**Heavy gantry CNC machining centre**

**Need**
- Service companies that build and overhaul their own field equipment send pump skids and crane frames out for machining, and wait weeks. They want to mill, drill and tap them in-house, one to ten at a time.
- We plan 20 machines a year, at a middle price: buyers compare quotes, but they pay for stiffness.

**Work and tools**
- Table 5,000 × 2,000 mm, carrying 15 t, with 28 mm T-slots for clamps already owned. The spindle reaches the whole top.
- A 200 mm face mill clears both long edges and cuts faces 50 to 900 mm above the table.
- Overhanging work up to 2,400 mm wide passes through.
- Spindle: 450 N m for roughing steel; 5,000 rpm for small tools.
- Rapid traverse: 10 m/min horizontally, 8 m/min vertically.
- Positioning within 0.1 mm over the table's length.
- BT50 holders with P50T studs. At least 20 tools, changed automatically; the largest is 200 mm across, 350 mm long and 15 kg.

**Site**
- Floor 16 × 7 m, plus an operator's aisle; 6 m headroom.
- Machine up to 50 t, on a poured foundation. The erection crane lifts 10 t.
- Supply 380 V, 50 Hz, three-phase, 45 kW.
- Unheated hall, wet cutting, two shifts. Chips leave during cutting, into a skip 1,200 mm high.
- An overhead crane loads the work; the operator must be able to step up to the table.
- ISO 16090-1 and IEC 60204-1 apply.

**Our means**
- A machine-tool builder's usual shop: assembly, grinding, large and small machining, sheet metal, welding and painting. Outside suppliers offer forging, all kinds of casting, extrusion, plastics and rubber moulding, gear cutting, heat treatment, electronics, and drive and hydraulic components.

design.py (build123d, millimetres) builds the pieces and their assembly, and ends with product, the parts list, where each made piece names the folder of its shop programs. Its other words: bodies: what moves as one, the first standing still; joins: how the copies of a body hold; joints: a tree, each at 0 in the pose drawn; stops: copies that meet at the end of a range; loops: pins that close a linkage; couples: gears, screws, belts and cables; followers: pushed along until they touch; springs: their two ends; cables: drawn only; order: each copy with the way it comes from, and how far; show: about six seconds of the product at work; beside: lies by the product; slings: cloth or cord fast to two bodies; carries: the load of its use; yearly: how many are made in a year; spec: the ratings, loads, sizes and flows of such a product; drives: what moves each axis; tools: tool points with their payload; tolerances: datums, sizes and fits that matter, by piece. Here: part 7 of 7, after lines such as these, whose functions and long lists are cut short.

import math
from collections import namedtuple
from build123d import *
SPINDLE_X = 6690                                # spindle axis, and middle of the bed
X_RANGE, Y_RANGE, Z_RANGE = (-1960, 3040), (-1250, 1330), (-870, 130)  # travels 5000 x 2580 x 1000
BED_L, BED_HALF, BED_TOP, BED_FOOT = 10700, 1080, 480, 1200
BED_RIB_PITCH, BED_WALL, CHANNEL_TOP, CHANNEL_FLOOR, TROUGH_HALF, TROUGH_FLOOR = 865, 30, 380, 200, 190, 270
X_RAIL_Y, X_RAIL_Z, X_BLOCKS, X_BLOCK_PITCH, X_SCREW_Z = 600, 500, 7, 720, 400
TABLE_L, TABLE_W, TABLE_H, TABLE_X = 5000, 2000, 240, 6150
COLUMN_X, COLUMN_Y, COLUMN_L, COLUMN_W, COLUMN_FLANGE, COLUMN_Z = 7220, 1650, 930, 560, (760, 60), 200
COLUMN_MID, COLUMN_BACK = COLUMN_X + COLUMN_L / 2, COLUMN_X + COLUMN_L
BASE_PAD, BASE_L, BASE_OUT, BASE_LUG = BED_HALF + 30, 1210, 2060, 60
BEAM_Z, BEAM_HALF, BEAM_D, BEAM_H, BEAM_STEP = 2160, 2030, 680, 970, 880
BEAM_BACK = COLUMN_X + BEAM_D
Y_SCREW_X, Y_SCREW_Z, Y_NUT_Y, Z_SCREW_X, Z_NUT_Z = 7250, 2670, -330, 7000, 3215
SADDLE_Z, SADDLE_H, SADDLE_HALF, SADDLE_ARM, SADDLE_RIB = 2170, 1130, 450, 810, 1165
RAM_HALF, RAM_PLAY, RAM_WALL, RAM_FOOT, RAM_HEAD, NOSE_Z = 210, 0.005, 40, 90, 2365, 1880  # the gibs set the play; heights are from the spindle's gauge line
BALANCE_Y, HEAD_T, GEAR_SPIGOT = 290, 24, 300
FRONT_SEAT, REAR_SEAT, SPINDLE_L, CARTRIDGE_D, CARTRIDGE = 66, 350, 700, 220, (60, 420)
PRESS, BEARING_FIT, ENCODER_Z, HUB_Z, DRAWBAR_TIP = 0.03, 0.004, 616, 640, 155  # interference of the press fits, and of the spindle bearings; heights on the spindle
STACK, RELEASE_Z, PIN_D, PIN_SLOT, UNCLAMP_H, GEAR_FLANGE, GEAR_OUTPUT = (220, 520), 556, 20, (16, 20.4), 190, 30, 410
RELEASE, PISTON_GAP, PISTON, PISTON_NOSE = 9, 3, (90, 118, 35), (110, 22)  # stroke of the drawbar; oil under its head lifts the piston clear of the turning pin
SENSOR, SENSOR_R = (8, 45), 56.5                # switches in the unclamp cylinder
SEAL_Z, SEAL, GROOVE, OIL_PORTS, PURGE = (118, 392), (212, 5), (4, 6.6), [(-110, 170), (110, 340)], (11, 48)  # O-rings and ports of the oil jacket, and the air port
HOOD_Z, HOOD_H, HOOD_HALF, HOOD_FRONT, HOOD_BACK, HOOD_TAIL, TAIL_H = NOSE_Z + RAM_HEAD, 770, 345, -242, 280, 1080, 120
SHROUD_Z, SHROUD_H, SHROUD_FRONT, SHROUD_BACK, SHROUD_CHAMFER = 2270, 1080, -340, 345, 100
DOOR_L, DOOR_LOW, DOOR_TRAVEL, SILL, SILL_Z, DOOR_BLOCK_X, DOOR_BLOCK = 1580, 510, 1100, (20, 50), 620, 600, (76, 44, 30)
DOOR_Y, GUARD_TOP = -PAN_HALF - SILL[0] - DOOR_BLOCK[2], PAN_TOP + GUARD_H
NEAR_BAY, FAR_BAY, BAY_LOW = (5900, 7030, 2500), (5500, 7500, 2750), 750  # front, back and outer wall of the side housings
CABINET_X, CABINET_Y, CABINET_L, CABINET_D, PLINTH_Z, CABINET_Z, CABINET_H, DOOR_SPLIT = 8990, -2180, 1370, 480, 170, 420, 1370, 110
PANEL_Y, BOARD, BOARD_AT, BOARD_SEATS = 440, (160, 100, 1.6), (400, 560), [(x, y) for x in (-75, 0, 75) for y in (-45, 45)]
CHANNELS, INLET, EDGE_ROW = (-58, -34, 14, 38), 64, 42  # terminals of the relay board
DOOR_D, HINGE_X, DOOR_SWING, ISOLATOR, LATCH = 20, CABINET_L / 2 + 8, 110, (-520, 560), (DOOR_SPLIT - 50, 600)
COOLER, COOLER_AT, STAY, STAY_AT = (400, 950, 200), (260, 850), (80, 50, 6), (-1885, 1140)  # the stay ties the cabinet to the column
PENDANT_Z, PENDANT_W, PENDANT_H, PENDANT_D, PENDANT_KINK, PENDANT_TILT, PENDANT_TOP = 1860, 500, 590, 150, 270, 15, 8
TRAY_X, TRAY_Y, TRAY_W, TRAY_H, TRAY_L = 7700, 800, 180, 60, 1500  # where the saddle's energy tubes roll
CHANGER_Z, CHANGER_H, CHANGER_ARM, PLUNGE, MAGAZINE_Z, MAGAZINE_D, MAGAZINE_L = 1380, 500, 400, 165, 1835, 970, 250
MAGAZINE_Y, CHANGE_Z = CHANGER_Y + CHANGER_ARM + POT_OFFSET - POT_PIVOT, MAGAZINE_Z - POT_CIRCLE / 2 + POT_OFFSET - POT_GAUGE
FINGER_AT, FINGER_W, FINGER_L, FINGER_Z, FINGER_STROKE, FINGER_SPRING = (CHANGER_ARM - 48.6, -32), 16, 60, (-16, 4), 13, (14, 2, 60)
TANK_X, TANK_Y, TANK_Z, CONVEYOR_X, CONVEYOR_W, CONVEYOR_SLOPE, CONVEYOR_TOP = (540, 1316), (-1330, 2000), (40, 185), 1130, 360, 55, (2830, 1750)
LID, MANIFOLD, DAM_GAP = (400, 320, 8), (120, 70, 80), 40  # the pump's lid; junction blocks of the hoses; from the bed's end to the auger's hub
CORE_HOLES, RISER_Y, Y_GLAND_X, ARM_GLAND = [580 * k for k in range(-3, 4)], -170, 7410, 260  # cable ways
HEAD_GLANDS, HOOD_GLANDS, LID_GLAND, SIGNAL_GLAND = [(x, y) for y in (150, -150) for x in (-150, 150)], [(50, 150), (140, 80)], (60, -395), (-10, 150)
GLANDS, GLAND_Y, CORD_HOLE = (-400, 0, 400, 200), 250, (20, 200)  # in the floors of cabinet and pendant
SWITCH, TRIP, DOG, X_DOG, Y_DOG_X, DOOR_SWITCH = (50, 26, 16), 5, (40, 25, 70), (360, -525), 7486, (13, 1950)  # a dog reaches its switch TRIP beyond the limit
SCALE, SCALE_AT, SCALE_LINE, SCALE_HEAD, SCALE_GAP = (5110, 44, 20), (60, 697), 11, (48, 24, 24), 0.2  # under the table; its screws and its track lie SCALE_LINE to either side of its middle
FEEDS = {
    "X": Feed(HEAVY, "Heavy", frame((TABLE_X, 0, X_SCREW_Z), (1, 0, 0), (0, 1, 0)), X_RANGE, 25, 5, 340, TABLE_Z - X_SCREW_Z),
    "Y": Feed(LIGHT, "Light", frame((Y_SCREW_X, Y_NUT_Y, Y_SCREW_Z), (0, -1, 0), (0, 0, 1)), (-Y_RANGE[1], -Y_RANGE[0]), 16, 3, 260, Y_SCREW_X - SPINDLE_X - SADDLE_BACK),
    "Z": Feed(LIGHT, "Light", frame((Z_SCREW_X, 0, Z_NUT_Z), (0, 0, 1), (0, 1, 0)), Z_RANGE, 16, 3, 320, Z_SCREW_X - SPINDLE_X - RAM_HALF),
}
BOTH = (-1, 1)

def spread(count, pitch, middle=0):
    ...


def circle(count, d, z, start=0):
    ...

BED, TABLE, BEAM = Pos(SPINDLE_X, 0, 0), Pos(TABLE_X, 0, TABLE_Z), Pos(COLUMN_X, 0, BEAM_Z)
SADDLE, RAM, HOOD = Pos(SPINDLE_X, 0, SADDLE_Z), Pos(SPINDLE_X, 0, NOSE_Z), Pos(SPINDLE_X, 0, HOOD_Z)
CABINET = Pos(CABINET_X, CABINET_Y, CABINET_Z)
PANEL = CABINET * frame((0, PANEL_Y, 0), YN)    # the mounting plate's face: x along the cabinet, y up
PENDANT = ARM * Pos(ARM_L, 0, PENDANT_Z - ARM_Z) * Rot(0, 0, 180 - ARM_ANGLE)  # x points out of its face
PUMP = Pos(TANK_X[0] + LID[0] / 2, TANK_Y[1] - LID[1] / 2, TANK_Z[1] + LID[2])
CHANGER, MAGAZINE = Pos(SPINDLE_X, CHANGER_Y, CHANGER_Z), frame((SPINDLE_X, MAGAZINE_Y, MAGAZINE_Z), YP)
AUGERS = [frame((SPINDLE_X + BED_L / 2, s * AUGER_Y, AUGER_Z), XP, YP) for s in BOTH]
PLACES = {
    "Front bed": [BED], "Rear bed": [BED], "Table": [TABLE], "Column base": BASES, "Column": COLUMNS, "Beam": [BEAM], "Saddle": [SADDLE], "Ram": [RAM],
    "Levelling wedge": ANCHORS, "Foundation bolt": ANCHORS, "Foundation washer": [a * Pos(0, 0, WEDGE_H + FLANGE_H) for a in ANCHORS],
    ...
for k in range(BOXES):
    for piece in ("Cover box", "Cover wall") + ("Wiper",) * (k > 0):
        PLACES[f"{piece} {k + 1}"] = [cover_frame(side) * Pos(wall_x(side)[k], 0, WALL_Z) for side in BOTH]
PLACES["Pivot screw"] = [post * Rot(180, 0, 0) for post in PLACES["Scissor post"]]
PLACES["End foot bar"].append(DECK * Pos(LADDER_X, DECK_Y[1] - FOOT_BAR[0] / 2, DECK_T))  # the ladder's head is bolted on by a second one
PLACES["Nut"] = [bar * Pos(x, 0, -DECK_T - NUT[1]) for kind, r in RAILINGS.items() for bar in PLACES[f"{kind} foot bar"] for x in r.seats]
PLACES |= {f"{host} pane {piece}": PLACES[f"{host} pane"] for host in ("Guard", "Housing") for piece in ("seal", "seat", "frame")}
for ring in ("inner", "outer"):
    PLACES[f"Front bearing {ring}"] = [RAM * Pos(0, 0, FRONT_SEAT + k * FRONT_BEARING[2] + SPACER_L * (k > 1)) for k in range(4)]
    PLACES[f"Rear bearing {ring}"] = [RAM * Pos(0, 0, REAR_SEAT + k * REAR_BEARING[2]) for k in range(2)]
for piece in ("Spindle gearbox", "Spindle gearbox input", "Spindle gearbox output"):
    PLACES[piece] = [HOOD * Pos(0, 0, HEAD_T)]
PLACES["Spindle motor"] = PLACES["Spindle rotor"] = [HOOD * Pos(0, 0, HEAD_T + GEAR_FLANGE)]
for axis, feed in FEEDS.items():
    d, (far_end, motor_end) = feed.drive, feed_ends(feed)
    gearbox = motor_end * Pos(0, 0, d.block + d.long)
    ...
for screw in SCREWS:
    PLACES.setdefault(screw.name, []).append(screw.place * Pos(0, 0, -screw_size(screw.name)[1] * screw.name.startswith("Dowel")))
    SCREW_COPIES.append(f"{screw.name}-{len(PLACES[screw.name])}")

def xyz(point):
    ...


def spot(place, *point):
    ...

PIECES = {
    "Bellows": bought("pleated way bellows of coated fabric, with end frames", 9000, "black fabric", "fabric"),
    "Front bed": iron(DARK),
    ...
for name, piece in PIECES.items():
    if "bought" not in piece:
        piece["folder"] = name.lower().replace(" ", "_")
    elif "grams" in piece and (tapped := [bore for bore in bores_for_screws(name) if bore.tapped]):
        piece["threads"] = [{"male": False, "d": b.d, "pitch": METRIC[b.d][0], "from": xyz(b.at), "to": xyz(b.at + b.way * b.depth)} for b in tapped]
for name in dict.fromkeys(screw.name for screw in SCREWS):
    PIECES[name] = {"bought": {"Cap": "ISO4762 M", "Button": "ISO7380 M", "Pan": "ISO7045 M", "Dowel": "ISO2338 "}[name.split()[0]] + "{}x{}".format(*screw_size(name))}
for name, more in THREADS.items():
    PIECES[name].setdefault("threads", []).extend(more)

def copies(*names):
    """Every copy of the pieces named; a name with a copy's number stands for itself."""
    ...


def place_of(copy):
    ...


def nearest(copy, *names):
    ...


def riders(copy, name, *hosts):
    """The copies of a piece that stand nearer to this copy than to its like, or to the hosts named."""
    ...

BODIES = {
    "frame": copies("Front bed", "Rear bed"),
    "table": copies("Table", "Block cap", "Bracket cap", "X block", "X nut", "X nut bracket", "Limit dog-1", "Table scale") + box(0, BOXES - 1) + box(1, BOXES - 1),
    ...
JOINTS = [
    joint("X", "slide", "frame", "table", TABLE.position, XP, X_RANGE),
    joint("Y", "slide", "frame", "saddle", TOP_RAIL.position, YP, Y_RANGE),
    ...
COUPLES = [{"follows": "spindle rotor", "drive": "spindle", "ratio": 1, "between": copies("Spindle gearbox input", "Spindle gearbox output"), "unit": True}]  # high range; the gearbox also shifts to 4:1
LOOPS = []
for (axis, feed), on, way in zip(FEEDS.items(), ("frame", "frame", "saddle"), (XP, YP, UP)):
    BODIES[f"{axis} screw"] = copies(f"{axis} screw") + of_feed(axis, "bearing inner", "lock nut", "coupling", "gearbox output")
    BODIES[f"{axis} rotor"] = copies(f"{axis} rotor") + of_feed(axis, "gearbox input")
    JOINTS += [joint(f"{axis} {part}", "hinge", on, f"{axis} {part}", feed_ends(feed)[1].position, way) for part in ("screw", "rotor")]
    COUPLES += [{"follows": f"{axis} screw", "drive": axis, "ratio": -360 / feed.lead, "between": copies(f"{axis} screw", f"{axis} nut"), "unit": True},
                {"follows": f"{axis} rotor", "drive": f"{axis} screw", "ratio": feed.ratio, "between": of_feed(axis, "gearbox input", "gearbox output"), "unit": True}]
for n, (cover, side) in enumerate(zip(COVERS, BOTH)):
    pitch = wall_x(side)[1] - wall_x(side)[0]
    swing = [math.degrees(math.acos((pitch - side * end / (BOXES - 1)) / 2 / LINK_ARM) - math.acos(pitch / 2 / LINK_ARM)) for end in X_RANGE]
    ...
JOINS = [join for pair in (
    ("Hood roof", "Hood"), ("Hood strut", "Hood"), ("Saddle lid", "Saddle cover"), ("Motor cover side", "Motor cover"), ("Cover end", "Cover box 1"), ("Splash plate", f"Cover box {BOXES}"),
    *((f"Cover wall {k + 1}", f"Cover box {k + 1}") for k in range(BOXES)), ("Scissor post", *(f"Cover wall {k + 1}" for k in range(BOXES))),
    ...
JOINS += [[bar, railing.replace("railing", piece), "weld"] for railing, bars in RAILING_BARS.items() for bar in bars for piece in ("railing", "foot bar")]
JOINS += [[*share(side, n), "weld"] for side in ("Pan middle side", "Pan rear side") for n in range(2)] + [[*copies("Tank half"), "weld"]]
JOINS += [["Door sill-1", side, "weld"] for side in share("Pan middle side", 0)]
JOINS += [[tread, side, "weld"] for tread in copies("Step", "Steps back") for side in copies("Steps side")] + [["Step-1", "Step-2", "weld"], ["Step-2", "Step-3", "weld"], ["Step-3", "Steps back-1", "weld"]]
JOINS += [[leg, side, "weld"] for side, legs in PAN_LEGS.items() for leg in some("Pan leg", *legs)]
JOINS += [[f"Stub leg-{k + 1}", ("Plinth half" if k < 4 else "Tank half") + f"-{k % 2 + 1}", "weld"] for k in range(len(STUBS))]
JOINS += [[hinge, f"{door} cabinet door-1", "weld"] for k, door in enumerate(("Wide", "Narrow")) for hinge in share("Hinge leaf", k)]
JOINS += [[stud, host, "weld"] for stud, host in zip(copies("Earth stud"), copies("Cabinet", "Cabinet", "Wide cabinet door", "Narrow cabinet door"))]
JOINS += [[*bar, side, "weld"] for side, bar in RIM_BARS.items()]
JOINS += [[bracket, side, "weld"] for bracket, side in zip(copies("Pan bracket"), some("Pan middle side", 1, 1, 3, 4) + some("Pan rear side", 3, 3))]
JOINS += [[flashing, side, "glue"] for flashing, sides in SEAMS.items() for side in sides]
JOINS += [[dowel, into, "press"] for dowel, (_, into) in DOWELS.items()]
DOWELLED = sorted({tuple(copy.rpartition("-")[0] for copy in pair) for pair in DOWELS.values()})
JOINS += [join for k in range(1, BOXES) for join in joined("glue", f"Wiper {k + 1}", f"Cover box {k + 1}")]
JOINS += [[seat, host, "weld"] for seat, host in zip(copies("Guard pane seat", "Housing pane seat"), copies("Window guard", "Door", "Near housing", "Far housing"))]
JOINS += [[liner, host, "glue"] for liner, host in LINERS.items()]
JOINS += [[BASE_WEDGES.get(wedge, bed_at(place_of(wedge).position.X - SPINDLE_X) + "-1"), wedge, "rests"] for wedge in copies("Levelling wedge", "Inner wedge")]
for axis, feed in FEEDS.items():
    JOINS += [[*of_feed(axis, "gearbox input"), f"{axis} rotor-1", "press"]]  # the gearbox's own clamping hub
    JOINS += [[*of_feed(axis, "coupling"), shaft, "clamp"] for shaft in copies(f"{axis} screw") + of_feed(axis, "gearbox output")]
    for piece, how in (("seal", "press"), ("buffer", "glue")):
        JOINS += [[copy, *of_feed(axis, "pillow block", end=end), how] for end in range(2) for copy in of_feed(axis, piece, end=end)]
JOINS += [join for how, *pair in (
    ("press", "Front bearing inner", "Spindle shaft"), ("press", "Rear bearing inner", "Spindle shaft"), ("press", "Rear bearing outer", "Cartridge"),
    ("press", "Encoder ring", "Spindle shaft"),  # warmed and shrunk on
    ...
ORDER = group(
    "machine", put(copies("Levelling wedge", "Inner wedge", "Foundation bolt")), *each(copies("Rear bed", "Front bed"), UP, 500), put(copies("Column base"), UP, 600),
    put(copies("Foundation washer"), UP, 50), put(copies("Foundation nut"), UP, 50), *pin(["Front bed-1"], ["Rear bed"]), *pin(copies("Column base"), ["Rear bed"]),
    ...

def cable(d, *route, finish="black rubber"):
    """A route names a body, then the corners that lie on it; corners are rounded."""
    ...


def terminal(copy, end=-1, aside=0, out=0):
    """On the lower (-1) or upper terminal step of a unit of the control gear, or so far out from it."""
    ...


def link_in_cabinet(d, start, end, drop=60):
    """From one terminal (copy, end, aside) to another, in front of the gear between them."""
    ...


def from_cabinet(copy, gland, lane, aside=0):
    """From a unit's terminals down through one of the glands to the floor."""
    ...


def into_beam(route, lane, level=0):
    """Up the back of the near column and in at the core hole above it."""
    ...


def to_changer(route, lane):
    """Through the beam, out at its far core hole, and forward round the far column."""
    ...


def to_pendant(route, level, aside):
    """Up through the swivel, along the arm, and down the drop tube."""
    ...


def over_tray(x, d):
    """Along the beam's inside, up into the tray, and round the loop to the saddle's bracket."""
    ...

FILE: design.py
def to_hood(gland):
    """Up the ram's far side, with slack for its stroke, and in through the hood's wall."""
    (x, z), top = HOOD_GLANDS[gland], SHROUD_Z + SHROUD_H + 70 + 60 * gland
    return [(SPINDLE_X + 470, 415 + 60 * gland, top), (SPINDLE_X + x - 40, 480 + 60 * gland, top), (SPINDLE_X + x - 60, 440, top + 380), "ram", spot(HOOD, x, 530, z - 300), spot(HOOD, x, 530, z)]


def port(n, *at):
    """On a junction block: 1 behind the far column, 2 on the saddle, 3 under the hood."""
    return spot(place_of(f"Manifold-{n}"), *at)


def down_the_ram(lane, x, y):
    """From the block under the hood, round the motor, and down the ram's back."""
    start, high = port(3, 20 * lane - 30, 20, MANIFOLD[2]), HOOD_Z + 200 + 20 * lane
    return ["ram", start, (*start[:2], high), (SPINDLE_X + 180, 235, high), (SPINDLE_X + 180, y, high), (SPINDLE_X + x, y, high - 90)]


def earth(*route):
    return cable(6, *route, finish="#7cb030 rubber")


def stud(n, out=0):
    return spot(place_of(f"Earth stud-{n}"), 0, 0, 14 + out)


def behind_bed(route, lane):
    """Along the floor to the bed's rear end, and up into the screw's trough."""
    x, y = SPINDLE_X + BED_L / 2 + 90 + 25 * lane, TROUGH_HALF - 22 - 25 * lane
    beside = -1400 - 25 * (lane % 8)
    return [*route, (route[-1][0] + 100, beside, 18), (x, beside, 18), (x, y, 18), (x, y, TROUGH_FLOOR + 30), (x - 300, y, TROUGH_FLOOR + 30)]


def across(route, lane):
    """Under the bed, between two wedges."""
    x = CABINET_X - 200 + 25 * lane
    return [*route, (x, -1500, 18), (x, 1490 + 15 * lane, 18)]


def up_far_column(route, lane):
    """Under the bed, and up the far column's outer face."""
    y = COLUMN_Y + COLUMN_W / 2 + 25
    return [*across(route, lane), *((COLUMN_BACK + 100 + 10 * lane, 1700, z) for z in (18, 320)), (COLUMN_BACK + 40, y, 320), (7940 + 10 * lane, y, 320)]


def socket(axis, encoder, out=0):
    return spot(place_of(f"{axis} motor-1"), (122, 105)[encoder] + out, 0, FEEDS[axis].motor - (85, 24)[encoder])


def moved(point, *by):
    return xyz(Vector(point) + Vector(by))


def switch(n, side=1, out=0):
    return spot(place_of(f"Overtravel switch-{n}"), 0, side * (SWITCH[1] / 2 + out), SWITCH[2] / 2)


def point_on(copy, *point):
    return spot(place_of(copy), *point)


def way_oil(fitting):
    """From the distributor on its side, outside the balance cylinder if need be, to the fitting of a way."""
    distributor, (x, y, _) = nearest(fitting, "Oil distributor"), place_of(fitting).position - SADDLE.position
    lane, side = riders(distributor, "Oil fitting").index(fitting), math.copysign(1, y)
    outlet, z = spread(4, 16)[lane], SADDLE_H + 36 + 2 * lane
    round_cylinder = [spot(SADDLE, v, side * 336, z) for v in (250, x)] if x < 0 else [spot(SADDLE, 250, y, z)] * (x < RAM_HALF)
    return ["saddle", point_on(distributor, outlet, 0, 26), point_on(distributor, outlet, 0, z - SADDLE_H), *round_cylinder, spot(SADDLE, x, y, z), point_on(fitting, 0, 0, 18)]


def drawbar_lead(n):
    """From the junction box under the hood down the inside of the ram to a switch."""
    socket_x, (x, y), (a, b, _) = 22 * n - 55, HEAD_GLANDS[2], circle(3, 5, 0)[n - 1]
    behind = point_on(f"Drawbar switch-{n}", 0, 0, SENSOR[1] + 30)
    return ["ram", point_on("Junction box-1", socket_x, 0, 32), point_on("Junction box-1", socket_x, 0, 90), *(spot(HOOD, -200 - 5 * n, v, 120) for v in (200, y)), spot(HOOD, x + a, y + b, 120),
            spot(RAM, x + a, y + b, 900), (SPINDLE_X + x, behind[1], NOSE_Z + 760), moved(behind, 0, 0, 110), behind, point_on(f"Drawbar switch-{n}", 0, 0, SENSOR[1])]


CORE_Z, DUCT_X, LOOP_Y = BEAM_Z + 400, COLUMN_X + 410, 1025
TUBE_X, SADDLE_TOP = (TRAY_X - 55, TRAY_X, TRAY_X + 55), SADDLE_Z + SADDLE_RIB + 60
PUMP_BOX, CONVEYOR_BOX = spot(PUMP, 75, 0, 180), spot(place_of("Conveyor motor-1"), -40, 0, 195)
# Rails
#   380 V, 3 phases, 80 A, on three 35 mm2 cores: mains cable > main breaker > contactor > line reactor > supply module.
#   380 V, 25 A fuse terminals: breaker > both starter contactors in series > eight motor starters.  Other fuse terminals feed the power supply and the transformer.
#   600 V DC, 62 A: supply module > spindle amplifier (90 A peak) and three servo amplifiers (80 A peak).
#   220 V, 20 A: transformer > fuse terminals > cabinet cooler, spindle fan, oil cooler's controls.
#   24 V, 20 A: power supply > control unit, safety relay, relay board, pendant, switches.  5 V for the encoders comes from their amplifiers.
#   Earth: mains cable > earth bar > a stud in each side and each door of the cabinet, a lug on the near column, and a core of each power cable.
# Loads
#   X, Y and Z motors with their encoders: servo amplifiers 1, 2 and 3, by a power and an encoder cable each (Z: in the first energy tube).
#   Z brake: relay K1 of the relay board > two contacts of the safety relay > its own lead.
#   Unclamp valve K2, gear shift K3, lubricator K4: relay board > terminal strip > a cable each, which also brings back the pressure, range and level switches.
#   Spindle motor, its fan, its encoder and the ring encoder: spindle amplifier, by the second energy tube.
#   Clamped, released and piston-home switches: junction box under the hood > the gear shift's cable > control unit.
#   Changer, magazine, two augers, conveyor, coolant pump, hydraulic pack and oil cooler: a starter each, switched by the control unit.
#   Encoders of changer and magazine, the table's scale, the pot's valve, and the limit switches: control unit.
# Stop circuit
#   The pendant's button, the three stop stations and the door switch: two channels each to the safety relay. It opens both starter contactors at once and has the axes and the spindle braked;
#   then it drops the Z brake, takes the torque off all four amplifiers and opens the main contactor. It unlocks the door only after that, once the spindle stands.
# Fluids meet in the block behind the far column, and run in the third energy tube to the block on the saddle, and on to the one under the hood.
#   Oil at 70 bar: pack > balance valve, 60 bar > balance cylinders; pack > directional valve > either side of the unclamp piston.  Cooling oil: cooler > lower elbow > jacket > upper elbow > cooler.
#   Way oil: lubricator > two distributors > the ram's eight ways.  Air: air unit > labyrinth, and > magazine.  Coolant: pump > nozzles > pan > channels in the bed > chutes > tank.
CABLES = [
    cable(30, (CABINET_X + 1300, CABINET_Y + 380, 16), (CABINET_X - 200, CABINET_Y + 380, 16), *reversed(from_cabinet("Main breaker-1", 0, 0))),
    cable(18, *from_cabinet("Terminal strip-1", 2, 2, 250), (CABINET_X + 900, -1960, 18), spot(place_of("Transformer-1"), -420, 0, 18), spot(place_of("Transformer-1"), -340, 0, 200), spot(place_of("Transformer-1"), -210, 0, 200)),
    *(link_in_cabinet(d, start, end) for d, start, end in (
        *((12, (*start, a + core), (*end, b + core)) for core in spread(3, 14) for start, a, end, b in (
            (("Main breaker-1", 1), 20, ("Contactor-1", 1), 0), (("Contactor-1", -1), -8, ("Line reactor-1", 1), 42), (("Line reactor-1", 1), -70, ("Supply module-1", -1), -55))),
        (14, ("Supply module-1", 1, 0), ("Spindle amplifier-1", 1, -30)), (14, ("Spindle amplifier-1", 1, 30), ("Servo amplifier-1", 1, -20)),
        *((14, (f"Servo amplifier-{n}", 1, 20), (f"Servo amplifier-{n + 1}", 1, -20)) for n in (1, 2)), (6, ("Servo amplifier-3", 1, 20), ("Control unit-1", 1, -30)),
        (18, ("Main breaker-1", 1, -20), ("Terminal strip-1", 1, -280)), (12, ("Terminal strip-1", 1, -250), ("Starter contactor-1", -1, -8)),
        (12, ("Starter contactor-1", 1, 0), ("Starter contactor-2", 1, 0)), (12, ("Starter contactor-2", -1, -8), ("Motor starters-1", -1, -160)),
        (8, ("Terminal strip-1", 1, 220), ("Power supply-1", -1, 30)), (6, ("Power supply-1", 1, 0), ("Control unit-1", 1, 30)), (6, ("Power supply-1", -1, -30), ("Safety relay-1", 1, 40)),
        (8, ("Control unit-1", -1, 15), ("Terminal strip-1", 1, 150)), (10, ("Control unit-1", -1, -52), ("Motor starters-1", 1, 150)), (6, ("Safety relay-1", 1, 20), ("Control unit-1", -1, 30)),
        *((6, ("Safety relay-1", 1, 12 * n - 60), (amplifier, -1, 36)) for n, amplifier in enumerate(copies("Spindle amplifier", "Servo amplifier"))),
        *((6, ("Safety relay-1", -1, -40 - 10 * n), (contactor, -1, 12 if n else 25)) for n, contactor in enumerate(copies("Contactor", "Starter contactor"))))),
    *(cable(5, terminal(unit, end, aside), terminal(unit, end, aside, 40), spot(PANEL, BOARD_AT[0] + x, BOARD_AT[1] + 2 * y, 90), spot(PANEL, BOARD_AT[0] + x, BOARD_AT[1] + y, 60),
            spot(PANEL, BOARD_AT[0] + x, BOARD_AT[1] + y, 17 + BOARD[2]), finish="grey rubber")
      for unit, end, aside, x, y in (*(("Control unit-1", -1, 39 + 6 * n, x - 2.5, EDGE_ROW) for n, x in enumerate(CHANNELS)), ("Power supply-1", -1, 0, INLET - 2.5, EDGE_ROW),
                                     ("Safety relay-1", -1, 62, CHANNELS[0] + 2.5, -EDGE_ROW), *(("Terminal strip-1", 1, 250 + 15 * n, x + 2.5, -EDGE_ROW) for n, x in enumerate(CHANNELS[1:])))),
    cable(7, terminal("Terminal strip-1", 1, 295), terminal("Terminal strip-1", 1, 295, 100), spot(CABINET, 560, COOLER_AT[0], 400), spot(CABINET, 600, COOLER_AT[0], 600), spot(CABINET, CABINET_L / 2, COOLER_AT[0], 600)),
    *(earth(terminal("Terminal strip-1", -1, s * 290), terminal("Terminal strip-1", -1, s * 290, 90), spot(CABINET, s * 560, 180, 95), stud(n, 90), stud(n)) for n, s in zip((1, 2), BOTH)),
    *(earth(stud(n), stud(n, 50), spot(CABINET, s * 590, 90, 60), door, stud(n + 2, 60), stud(n + 2)) for n, s, door in ((1, -1, "wide cabinet door"), (2, 1, "narrow cabinet door"))),
    earth(*from_cabinet("Terminal strip-1", 0, 1, -260), (COLUMN_BACK + 180, -1880, 18), (COLUMN_BACK + 90, -1880, 225), spot(place_of("Earth lug-1"), 80, 0, 5), spot(place_of("Earth lug-1"), 40, 0, 5)),
    *(cable(d, *behind_bed(from_cabinet("Servo amplifier-1", 1, lane, 20 * s), lane), (socket("X", lane)[0] + 150, TROUGH_HALF - 22, X_SCREW_Z - 60 * (1 - lane)), socket("X", lane, 50), socket("X", lane), finish=finish)
      for lane, s, d, finish in ((0, -1, 16, "orange rubber"), (1, 1, 9, "green rubber"))),
    *(cable(d, *into_beam(from_cabinet("Servo amplifier-2", 1, 3 + lane, 20 * s), lane)[:-1], (BEAM_BACK - 200, -CORE_HOLES[-1], CORE_Z + 20 * lane), (Y_GLAND_X, -1900, Y_SCREW_Z + 7 * s), (Y_GLAND_X, -BEAM_HALF - 50, Y_SCREW_Z + 7 * s),
            moved(socket("Y", lane), 150, 0, -14), moved(socket("Y", lane), (22, 13)[lane], 0, -14), finish=finish) for lane, s, d, finish in ((0, -1, 14, "orange rubber"), (1, 1, 9, "green rubber"))),
    cable(32, *into_beam(from_cabinet("Servo amplifier-3", 1, 5), 4), *over_tray(TUBE_X[0], 32), (Z_SCREW_X + 330, -120, SADDLE_TOP), (Z_SCREW_X + 250, 230, SADDLE_TOP + 250), moved(socket("Z", 0), 0, 150, -120), socket("Z", 0, 130), socket("Z", 0)),
    cable(48, *into_beam(from_cabinet("Spindle amplifier-1", 0, 5), 2), *over_tray(TUBE_X[1], 48), (TUBE_X[1] - 150, -280, SADDLE_TOP + 40), (Z_SCREW_X + 400, -200, SADDLE_TOP + 60), *to_hood(0),
          spot(HOOD, HOOD_GLANDS[0][0], 185, HOOD_GLANDS[0][1]), spot(place_of("Spindle motor-1"), HOOD_GLANDS[0][0], 185, 330)),
    cable(48, port(1, 0, MANIFOLD[1] / 2, 45), port(1, 0, 500, 45), (COLUMN_BACK + 85, CORE_HOLES[-1], 1600), (COLUMN_BACK + 85, CORE_HOLES[-1], CORE_Z), (DUCT_X, CORE_HOLES[-1], CORE_Z), (TUBE_X[2] - 20, RISER_Y + 300, CORE_Z),
          *over_tray(TUBE_X[2], 48)[1:], port(2, TUBE_X[2] - SPINDLE_X - 580, 0, 95), port(2, 220, 0, 45), port(2, MANIFOLD[0] / 2, 0, 45)),
    cable(40, "saddle", port(2, 0, MANIFOLD[1] / 2, 45), port(2, 0, 130, 45), (SPINDLE_X + 660, -20, SADDLE_TOP), (SPINDLE_X + 660, 300, SADDLE_TOP), *to_hood(1), port(3, 0, MANIFOLD[1] / 2, HOOD_GLANDS[1][1] - HEAD_T)),
    cable(12, "saddle", port(2, -60, -20, 50), spot(SADDLE, 420, LID_GLAND[1], 1160), spot(SADDLE, 420, LID_GLAND[1], 1390), spot(SADDLE, *LID_GLAND, 1390), spot(SADDLE, *LID_GLAND, SADDLE_H + 11),
          spot(place_of("Balance cylinder-1"), LID_GLAND[0], -42, 11)),
    cable(12, "saddle", port(2, 15, 0, MANIFOLD[2]), port(2, 15, 0, 130), spot(SADDLE, 700, -200, 1220), spot(SADDLE, 700, BALANCE_Y, 1220), spot(SADDLE, 400, BALANCE_Y + 20, SADDLE_H + 33), spot(place_of("Balance cylinder-2"), 29, 20, 33)),
    cable(4, "saddle", port(2, -60, 20, 50), port(2, -130, 20, 50), point_on("Oil distributor-1", 100, 0, 10), point_on("Oil distributor-1", 45, 0, 10), finish="blue rubber"),
    cable(4, "saddle", port(2, -15, 0, MANIFOLD[2]), port(2, -15, 0, 110), spot(SADDLE, 670, -200, 1200), spot(SADDLE, 670, 152, 1200), point_on("Oil distributor-2", 100, 0, 10), point_on("Oil distributor-2", 45, 0, 10), finish="blue rubber"),
    *(cable(4, *way_oil(fitting), finish="blue rubber") for fitting in copies("Oil fitting")),
    cable(7, *into_beam(from_cabinet("Safety relay-1", 3, 0, 50), 1, 1), *over_tray(TRAY_X - 79, 7), (Z_SCREW_X + 330, -90, SADDLE_TOP + 30), (Z_SCREW_X + 250, 200, SADDLE_TOP + 270),
          moved(socket("Z", 1), 0, 150, -100), socket("Z", 1, 110), socket("Z", 1)),
    cable(12, *into_beam(from_cabinet("Terminal strip-1", 3, 1, 30), 3, 1), *over_tray(TRAY_X - 31.5, 12), (TUBE_X[1] - 170, -245, SADDLE_TOP + 40), (Z_SCREW_X + 400, -165, SADDLE_TOP + 60),
          *(step if step == "ram" else moved(step, SIGNAL_GLAND[0] - HOOD_GLANDS[0][0], 0, 0) for step in to_hood(0)), spot(HOOD, SIGNAL_GLAND[0], 280, SIGNAL_GLAND[1]),
          point_on("Junction box-1", 100, 0, 10), point_on("Junction box-1", 60, 0, 10)),
    cable(6, "ram", point_on("Junction box-1", 33, 0, 32), point_on("Junction box-1", 33, 0, 80), *(point_on("Spindle gearbox-1", -70, y, z) for y, z in ((240, 80), (240, GEAR_FLANGE / 2), (200, GEAR_FLANGE / 2)))),
    *(cable(4, *drawbar_lead(n)) for n in (1, 2, 3)),
    *(cable(d, "ram", *start, spot(HOOD, *gland, 190), spot(RAM, *gland, HUB_Z + 200), spot(RAM, *end[:2], end[2] + 80), spot(RAM, *end)) for d, start, gland, end in (
        (7, [spot(place_of("Spindle motor-1"), -90, 180, 400), spot(HOOD, -150, 180, 460)], HEAD_GLANDS[0], (0, 70, CARTRIDGE[1] + UNCLAMP_H + 22)),
        (12, [port(3, 20, -20, MANIFOLD[2]), port(3, 20, -20, 160)], HEAD_GLANDS[1], (90, 0, CARTRIDGE[1] + UNCLAMP_H)),
        (12, [port(3, -10, -20, MANIFOLD[2]), port(3, -10, -20, 290), spot(HOOD, 170, 180, 320), spot(HOOD, 170, -150, 320)], HEAD_GLANDS[3], (0, -90, CARTRIDGE[1] + UNCLAMP_H)))),
    *(cable(14, *down_the_ram(n, RAM_HALF + 20, y), spot(place_of(f"Oil elbow-{n + 1}"), 40, 0, 20)) for n, (y, _) in enumerate(OIL_PORTS)),
    cable(16, *down_the_ram(2, 270, -110), spot(RAM, 270, -110, 260), spot(place_of("Coolant bar-1"), 130, -80, -14), spot(place_of("Coolant bar-1"), 34, -80, -14)),
    cable(6, *down_the_ram(3, 260, 110), spot(RAM, 260, 110, PURGE[1]), spot(place_of("Purge fitting-1"), 0, 0, 70), spot(place_of("Purge fitting-1"), 0, 0, 18), finish="blue rubber"),
    cable(12, *to_pendant(from_cabinet("Control unit-1", 1, 8, -40), 0, -3), spot(PENDANT, 0, -3, -135), spot(PENDANT, PENDANT_D / 2 - 40, -3, -135), finish="grey rubber"),
    cable(6, *to_pendant(from_cabinet("Safety relay-1", 3, 2, 5), 1, 6.5), spot(PENDANT, 0, 6.5, -80), point_on("Stop button-1", 0, 0, -100), point_on("Stop button-1", 0, 0, -30)),
    cable(6, "pendant arm", point_on("Screen-1", 100, 0, -40), point_on("Screen-1", 100, 0, -90), point_on("Keyboard-1", 100, 0, -90), point_on("Keyboard-1", 100, 0, -30), finish="grey rubber"),
    cable(9, "pendant arm", spot(place_of("Keyboard-1"), 140, 0, -30), spot(PENDANT, *CORD_HOLE, -480), spot(PENDANT, *CORD_HOLE, -1340), spot(PENDANT, 20, 330, -1380), spot(PENDANT, 20, PENDANT_W / 2 + 21, -700), spot(place_of("Handwheel-1"), 0, -85, 21)),
    *(cable(d, *to_changer(from_cabinet(*start), lane), (COLUMN_X - 120, *end[1:]), end) for lane, (d, start, end) in enumerate((
        (12, ("Motor starters-1", 0, 6, -110), spot(MAGAZINE, -135, -240, -100)), (12, ("Motor starters-1", 0, 7, -80), spot(CHANGER, 75, -10, CHANGER_H + 150)),
        (8, ("Control unit-1", 3, 3, -20), spot(MAGAZINE, -135, -240, -170)), (8, ("Control unit-1", 3, 4, 0), spot(CHANGER, 75, -10, CHANGER_H + 200))))),
    *(cable(12, *behind_bed(from_cabinet("Motor starters-1", 1, 6 + n, 30 * n - 40), 12 + n)[:-3], spot(AUGERS[n], 0, 0, 405 + 25 * n)[:2] + [18], spot(AUGERS[n], 0, 0, 405 + 25 * n), spot(AUGERS[n], 0, 0, 330)) for n in range(2)),
    cable(12, *across(from_cabinet("Motor starters-1", 2, 0, 30), 0), (TANK_X[1] + 150, 1490, 18), (TANK_X[1] + 100, 1900, 18), (TANK_X[1] + 20, 1900, 250), (TANK_X[1] + 20, CONVEYOR_BOX[1] - 100, CONVEYOR_TOP[1] - 100),
          (TANK_X[1] + 20, CONVEYOR_BOX[1], CONVEYOR_BOX[2] + 30), moved(CONVEYOR_BOX, 60, 0, 30), CONVEYOR_BOX),
    cable(12, *across(from_cabinet("Motor starters-1", 2, 3, 55), 1), (TANK_X[1] + 200, 1505, 18), (TANK_X[1] + 200, TANK_Y[1] + 120, 18), (PUMP_BOX[0] + 100, TANK_Y[1] + 120, 18), moved(PUMP_BOX, 100, 200, 0), moved(PUMP_BOX, 100, 0, 0), PUMP_BOX),
    *(cable(12, *across(from_cabinet("Motor starters-1", 2, 6 + n, 80 + 25 * n), 2 + n), moved(end, 0, -200, -182), moved(end, 0, -100, 0), end)
      for n, end in enumerate((spot(place_of("Hydraulic pack-1"), 150, -220, 200), spot(place_of("Oil cooler-1"), 0, -230, 200)))),
    cable(22, spot(place_of("Hydraulic pack-1"), 60, -110, 480), spot(place_of("Hydraulic pack-1"), -50, -160, 480), port(1, 15, 0, 300), port(1, 15, 0, MANIFOLD[2])),
    cable(22, spot(place_of("Oil cooler-1"), -260, -190, 800), spot(place_of("Oil cooler-1"), -450, -240, 800), port(1, -15, 0, 300), port(1, -15, 0, MANIFOLD[2])),
    cable(25, spot(PUMP, 0, 115, 40), spot(PUMP, 0, 330, 40), (PUMP.position.X + 150, 2200, 13), (TANK_X[1] + 300, 2200, 13), (TANK_X[1] + 300, 1540, 13), (COLUMN_BACK + 250, 1540, 13),
          (COLUMN_BACK + 130, 1760, 13), port(1, -30, -250, 130), port(1, -30, -150, 45), port(1, -30, -MANIFOLD[1] / 2, 45), finish="blue rubber"),
    *(cable(8, spot(place_of(unit), -95, 55, 60), spot(place_of(unit), -330 - 20 * n, 55, 60), port(1, 200, 0, 30 + 20 * n), port(1, MANIFOLD[0] / 2, 0, 30 + 20 * n), finish="blue rubber")
      for n, unit in enumerate(copies("Air unit", "Lubricator"))),
    cable(12, (COLUMN_MID, FAR_BAY[2] + 400, 6), (COLUMN_MID, BASE_OUT + 100, 6), (COLUMN_MID, BASE_OUT + 100, 600), spot(place_of("Air unit-1"), 165, 55, 60), spot(place_of("Air unit-1"), 95, 55, 60), finish="blue rubber"),
    *(cable(5, *behind_bed(from_cabinet("Terminal strip-1", 2, 4 + n, 100 + 20 * n), 2 + n)[:-2], (SPINDLE_X + BED_L / 2 + 140 + 25 * n, -150 - 10 * n, TROUGH_FLOOR + 30), (SPINDLE_X + BED_L / 2 - 200, -150 - 10 * n, TROUGH_FLOOR + 30),
            (SPINDLE_X + BED_L / 2 - 300, -170, BED_TOP + 14), (SPINDLE_X + BED_L / 2 - 300, -250 - 10 * n, BED_TOP + 4), (switch(n + 1)[0], -250 - 10 * n, BED_TOP + 4), switch(n + 1)) for n in range(2)),
    *(cable(5, (TUBE_X[0] - 16, RISER_Y, BEAM_Z + BEAM_STEP + 30), (TRAY_X - TRAY_W / 2 - 25, RISER_Y, BEAM_Z + BEAM_STEP + 30), (TRAY_X - TRAY_W / 2 - 25, switch(n)[1], BEAM_Z + BEAM_STEP + 30),
            (TRAY_X - TRAY_W / 2 - 25, *switch(n)[1:]), switch(n, -1)) for n in (3, 4)),cable(6, *behind_bed(from_cabinet("Control unit-1", 2, 1, -10), 6)[:-1], *((SPINDLE_X + BED_L / 2 - 35, y, z) for y, z in ((18, TROUGH_FLOOR + 30), (18, BED_TOP + 35), (735, BED_TOP + 35))),  # round the rail's end
          (SPINDLE_X + BED_L / 2 - 140, 735, BED_TOP + 4), (SPINDLE_X + 210, 735, BED_TOP + 4), point_on("Scale head-1", 100, 0, 11), point_on("Scale head-1", SCALE_HEAD[0] / 2, 0, 11), finish="green rubber"),
    *(cable(5, "saddle", (Z_SCREW_X + 250, 230, SADDLE_TOP + 250), (Z_SCREW_X + 20, 200, SADDLE_TOP + 250), (Z_SCREW_X + 8 * n - 20, 115, SADDLE_TOP + 200), (Z_SCREW_X + 8 * n - 20, 115, switch(n)[2]), switch(n, 1, 50), switch(n)) for n in (5, 6)),
    cable(7, *into_beam(from_cabinet("Safety relay-1", 1, 2, -10), 5)[:-2], *((x, y, GUARD_TOP + 8) for x, y in ((COLUMN_BACK + 85, -CORE_HOLES[-1] - 84), (COLUMN_BACK - 100, -2060), (NEAR_BAY[1] + 100, -2060), (5990, -1700), (5990, -1530))),
          (5990, -1530, GUARD_TOP - 50), point_on("Door switch-1", 80, 0, 20), point_on("Door switch-1", 20, 0, 20)),
    cable(6, *up_far_column(from_cabinet("Safety relay-1", 3, 5, 16), 4), point_on("Stop station-1", 230, 120, 25), point_on("Stop station-1", 0, 120, 25), point_on("Stop station-1", 0, 35, 25)),
    cable(6, *across(from_cabinet("Safety relay-1", 3, 6, 27), -1), (TANK_X[1] + 135, 1475, 18), (TANK_X[1] + 135, 1860, 18), (TANK_X[1] + 17, 1860, 250), point_on("Stop station-2", -200, -60, 25), point_on("Stop station-2", 0, -60, 25), point_on("Stop station-2", 0, -35, 25)),
    cable(6, *into_beam(from_cabinet("Safety relay-1", 3, 7, 38), 4, 1), (TRAY_X + 70, RISER_Y - 220, CORE_Z + 55), (TRAY_X + 70, RISER_Y - 50, CORE_Z + 120), (TRAY_X + 70, RISER_Y - 50, BEAM_Z + BEAM_STEP + 25),
          point_on("Stop station-3", 0, 100, 25), point_on("Stop station-3", 0, 35, 25)),
    cable(7, *up_far_column(from_cabinet("Terminal strip-1", 3, 8, 60), 5), point_on("Lubricator-1", -140, 75, 25), point_on("Lubricator-1", -95, 75, 25)),
    cable(8, *across(from_cabinet("Terminal strip-1", 2, 8, 170), 6), *(point_on("Hydraulic pack-1", 200, y, z) for y, z in ((-270, 18), (-270, 450), (-170, 450)))),
    cable(8, point_on("Air unit-1", 50, 90, 100), point_on("Air unit-1", 50, 200, 100), (7680, BEAM_HALF + 22, 1150), *((x, BEAM_HALF + 22, BEAM_Z - 20) for x in (7680, COLUMN_X - 30)),
          spot(MAGAZINE, 420, 100, -70), spot(MAGAZINE, 250, 100, -70), spot(MAGAZINE, 250, 100, 0), finish="blue rubber"),
]

product = {
    "name": "Fixed-beam gantry machining centre, table 5000 x 2000", "yearly": 20,

    "pieces": PIECES, "bodies": BODIES, "joins": JOINS, "joints": JOINTS, "couples": COUPLES, "loops": LOOPS,
    "stops": [{"joint": "door", "at": at, "between": [f"Door block-{n + 1}", f"Door buffer-{n + 1}"]} for n, at in enumerate((0, DOOR_TRAVEL))]
             + [{"joint": f"{door.lower()} cabinet door", "at": at, "between": [f"{door} cabinet door-1", stop]} for door, hinge in (("Wide", 1), ("Narrow", 3)) for at, stop in ((0, "Cabinet-1"), (DOOR_SWING, f"Cabinet hinge-{hinge}"))]
             + [{"joint": name, "at": at, "between": pair} for name, pair in (("cabinet latch", ["Latch handle-1", "Cabinet latch-1"]), ("gate", ["Gate-1", "Gate hinge-1"])) for at in (0, 90)]
             + [{"joint": f"finger {n}", "at": at, "between": [f"Changer finger-{n}", "Changer arm-1"]} for n in (1, 2) for at in (-FINGER_STROKE, 0)]
             + [{"joint": "drawbar", "at": 0, "between": ["Face mill-1", "Spindle shaft-1"]}, {"joint": "drawbar", "at": -RELEASE, "between": ["Release pin-1", "Spindle shaft-1"]}],
    "springs": [{"copy": "Spring stack-1", "from": ["spindle", spot(RAM, 0, 0, STACK[0])], "to": ["drawbar", spot(RAM, 0, 0, STACK[1])]},
                *({"copy": f"Finger spring-{n}", "from": ["changer arm", spot(place, -FINGER_L - FINGER_SPRING[2], 0, sum(FINGER_Z) / 2)], "to": [f"finger {n}", spot(place, -FINGER_L, 0, sum(FINGER_Z) / 2)]}
                  for n, place in enumerate(PLACES["Finger spring"], 1))],
    "followers": [{"joint": "drawbar", "between": ["Release pin-1", "Unclamp piston-1"], "toward": 1},
                  *({"joint": f"finger {n}", "between": [f"Changer finger-{n}", "Face mill-1"], "toward": 1} for n in (1, 2))],
    "slings": [["Bellows-1", "frame", "saddle"], ["Bellows-2", "frame", "saddle"]],  # they fold up between their end frames, and are never taut
    # Thrust is motor torque x ratio x 2 pi / lead at 85%; speed is the rapid traverse. The balance cylinders take 15.1 kN off Z, which is not counted
    "drives": [{"joint": "X", "by": ["X motor-1", "X rotor-1"], "rated": 40000, "peak": 100000, "speed": 200},
               {"joint": "Y", "by": ["Y motor-1", "Y rotor-1"], "rated": 22000, "peak": 55000, "speed": 200},
               {"joint": "Z", "by": ["Z motor-1", "Z rotor-1"], "rated": 22000, "peak": 55000, "speed": 167, "brake": True},
               {"joint": "spindle", "by": ["Spindle motor-1", "Spindle rotor-1"], "rated": 140, "peak": 165, "speed": 36000},
               {"joint": "unclamp", "by": ["Unclamp cylinder-1", "Unclamp piston-1"], "rated": 30000, "peak": 30000, "speed": 30},
               {"joint": "changer", "by": ["Tool changer-1", "Changer sleeve-1"], "rated": 150, "peak": 300, "speed": 180, "brake": True},
               {"joint": "magazine", "by": ["Magazine-1", "Magazine disc-1"], "rated": 400, "peak": 800, "speed": 40, "brake": True},
               {"joint": "changer plunge", "by": ["Changer sleeve-1", "Changer arm-1"], "rated": 1500, "peak": 3000, "speed": 300, "brake": True},  # a second track of the cam that turns the arm
               {"joint": "pot", "by": ["Magazine disc-1", "Tool pot-1"], "rated": 70, "peak": 70, "speed": 90},  # 63 bore at 6 bar, on a 40 lever
               *({"joint": f"{side} auger", "by": [f"Auger motor-{n + 1}", f"Auger motor shaft-{n + 1}"], "rated": 200, "peak": 350, "speed": 90} for n, side in enumerate(("near", "far")))],
    "tools": [{"on": "Spindle shaft-1", "at": xyz(RAM.position), "payload_kg": 15}, {"on": "Table-1", "at": spot(TABLE, 0, 0, TABLE_H), "payload_kg": 15000}],
    "carries": [{"on": ["Table-1"], "newtons": 150000}, *({"on": [tread], "newtons": 1500} for tread in ("Step-3", "Top step-1", "Tread plate-1", "Walkway-1", "Ladder rung-5"))],
    "beside": copies("Step", "Top step", "Steps back", "Steps side", "Transformer", "Tank half", "Hydraulic pack", "Oil cooler"),
    # Dowelled pieces are aligned and screwed tight first; their dowel holes are then drilled and reamed through both, as each one's last step (the hardened ram's are honed)
    "tolerances": {"together": [list(pair) for pair in DOWELLED]},
    "cables": CABLES, "order": ORDER,
    "show": [{"move": {"Y": Y_RANGE[1], "Z": CHANGE_Z - NOSE_Z, "pot": 90}, "seconds": 1},
             {"move": {"changer": -90}, "seconds": 0.6},
             {"move": {"changer": 0}, "seconds": 0.5},
             {"move": {"X": 1200, "Y": -700, "Z": -300, "spindle": 720, "pot": 0}, "seconds": 1.2},
             {"move": {"Z": -800, "spindle": 1440, "magazine": 45}, "seconds": 0.6},
             {"move": {"X": -1500, "spindle": 3600, "near auger": 360, "far auger": 360}, "seconds": 1.5, "steady": True},
             {"move": {"Y": 700, "spindle": 5040, "near auger": 720, "far auger": 720}, "seconds": 1, "steady": True},
             {"move": {"X": 0, "Y": 0, "Z": 0, "spindle": 5760}, "seconds": 1}],
    "spec": {"grams": 44000000, "volts": 380, "watts": 45000},
}
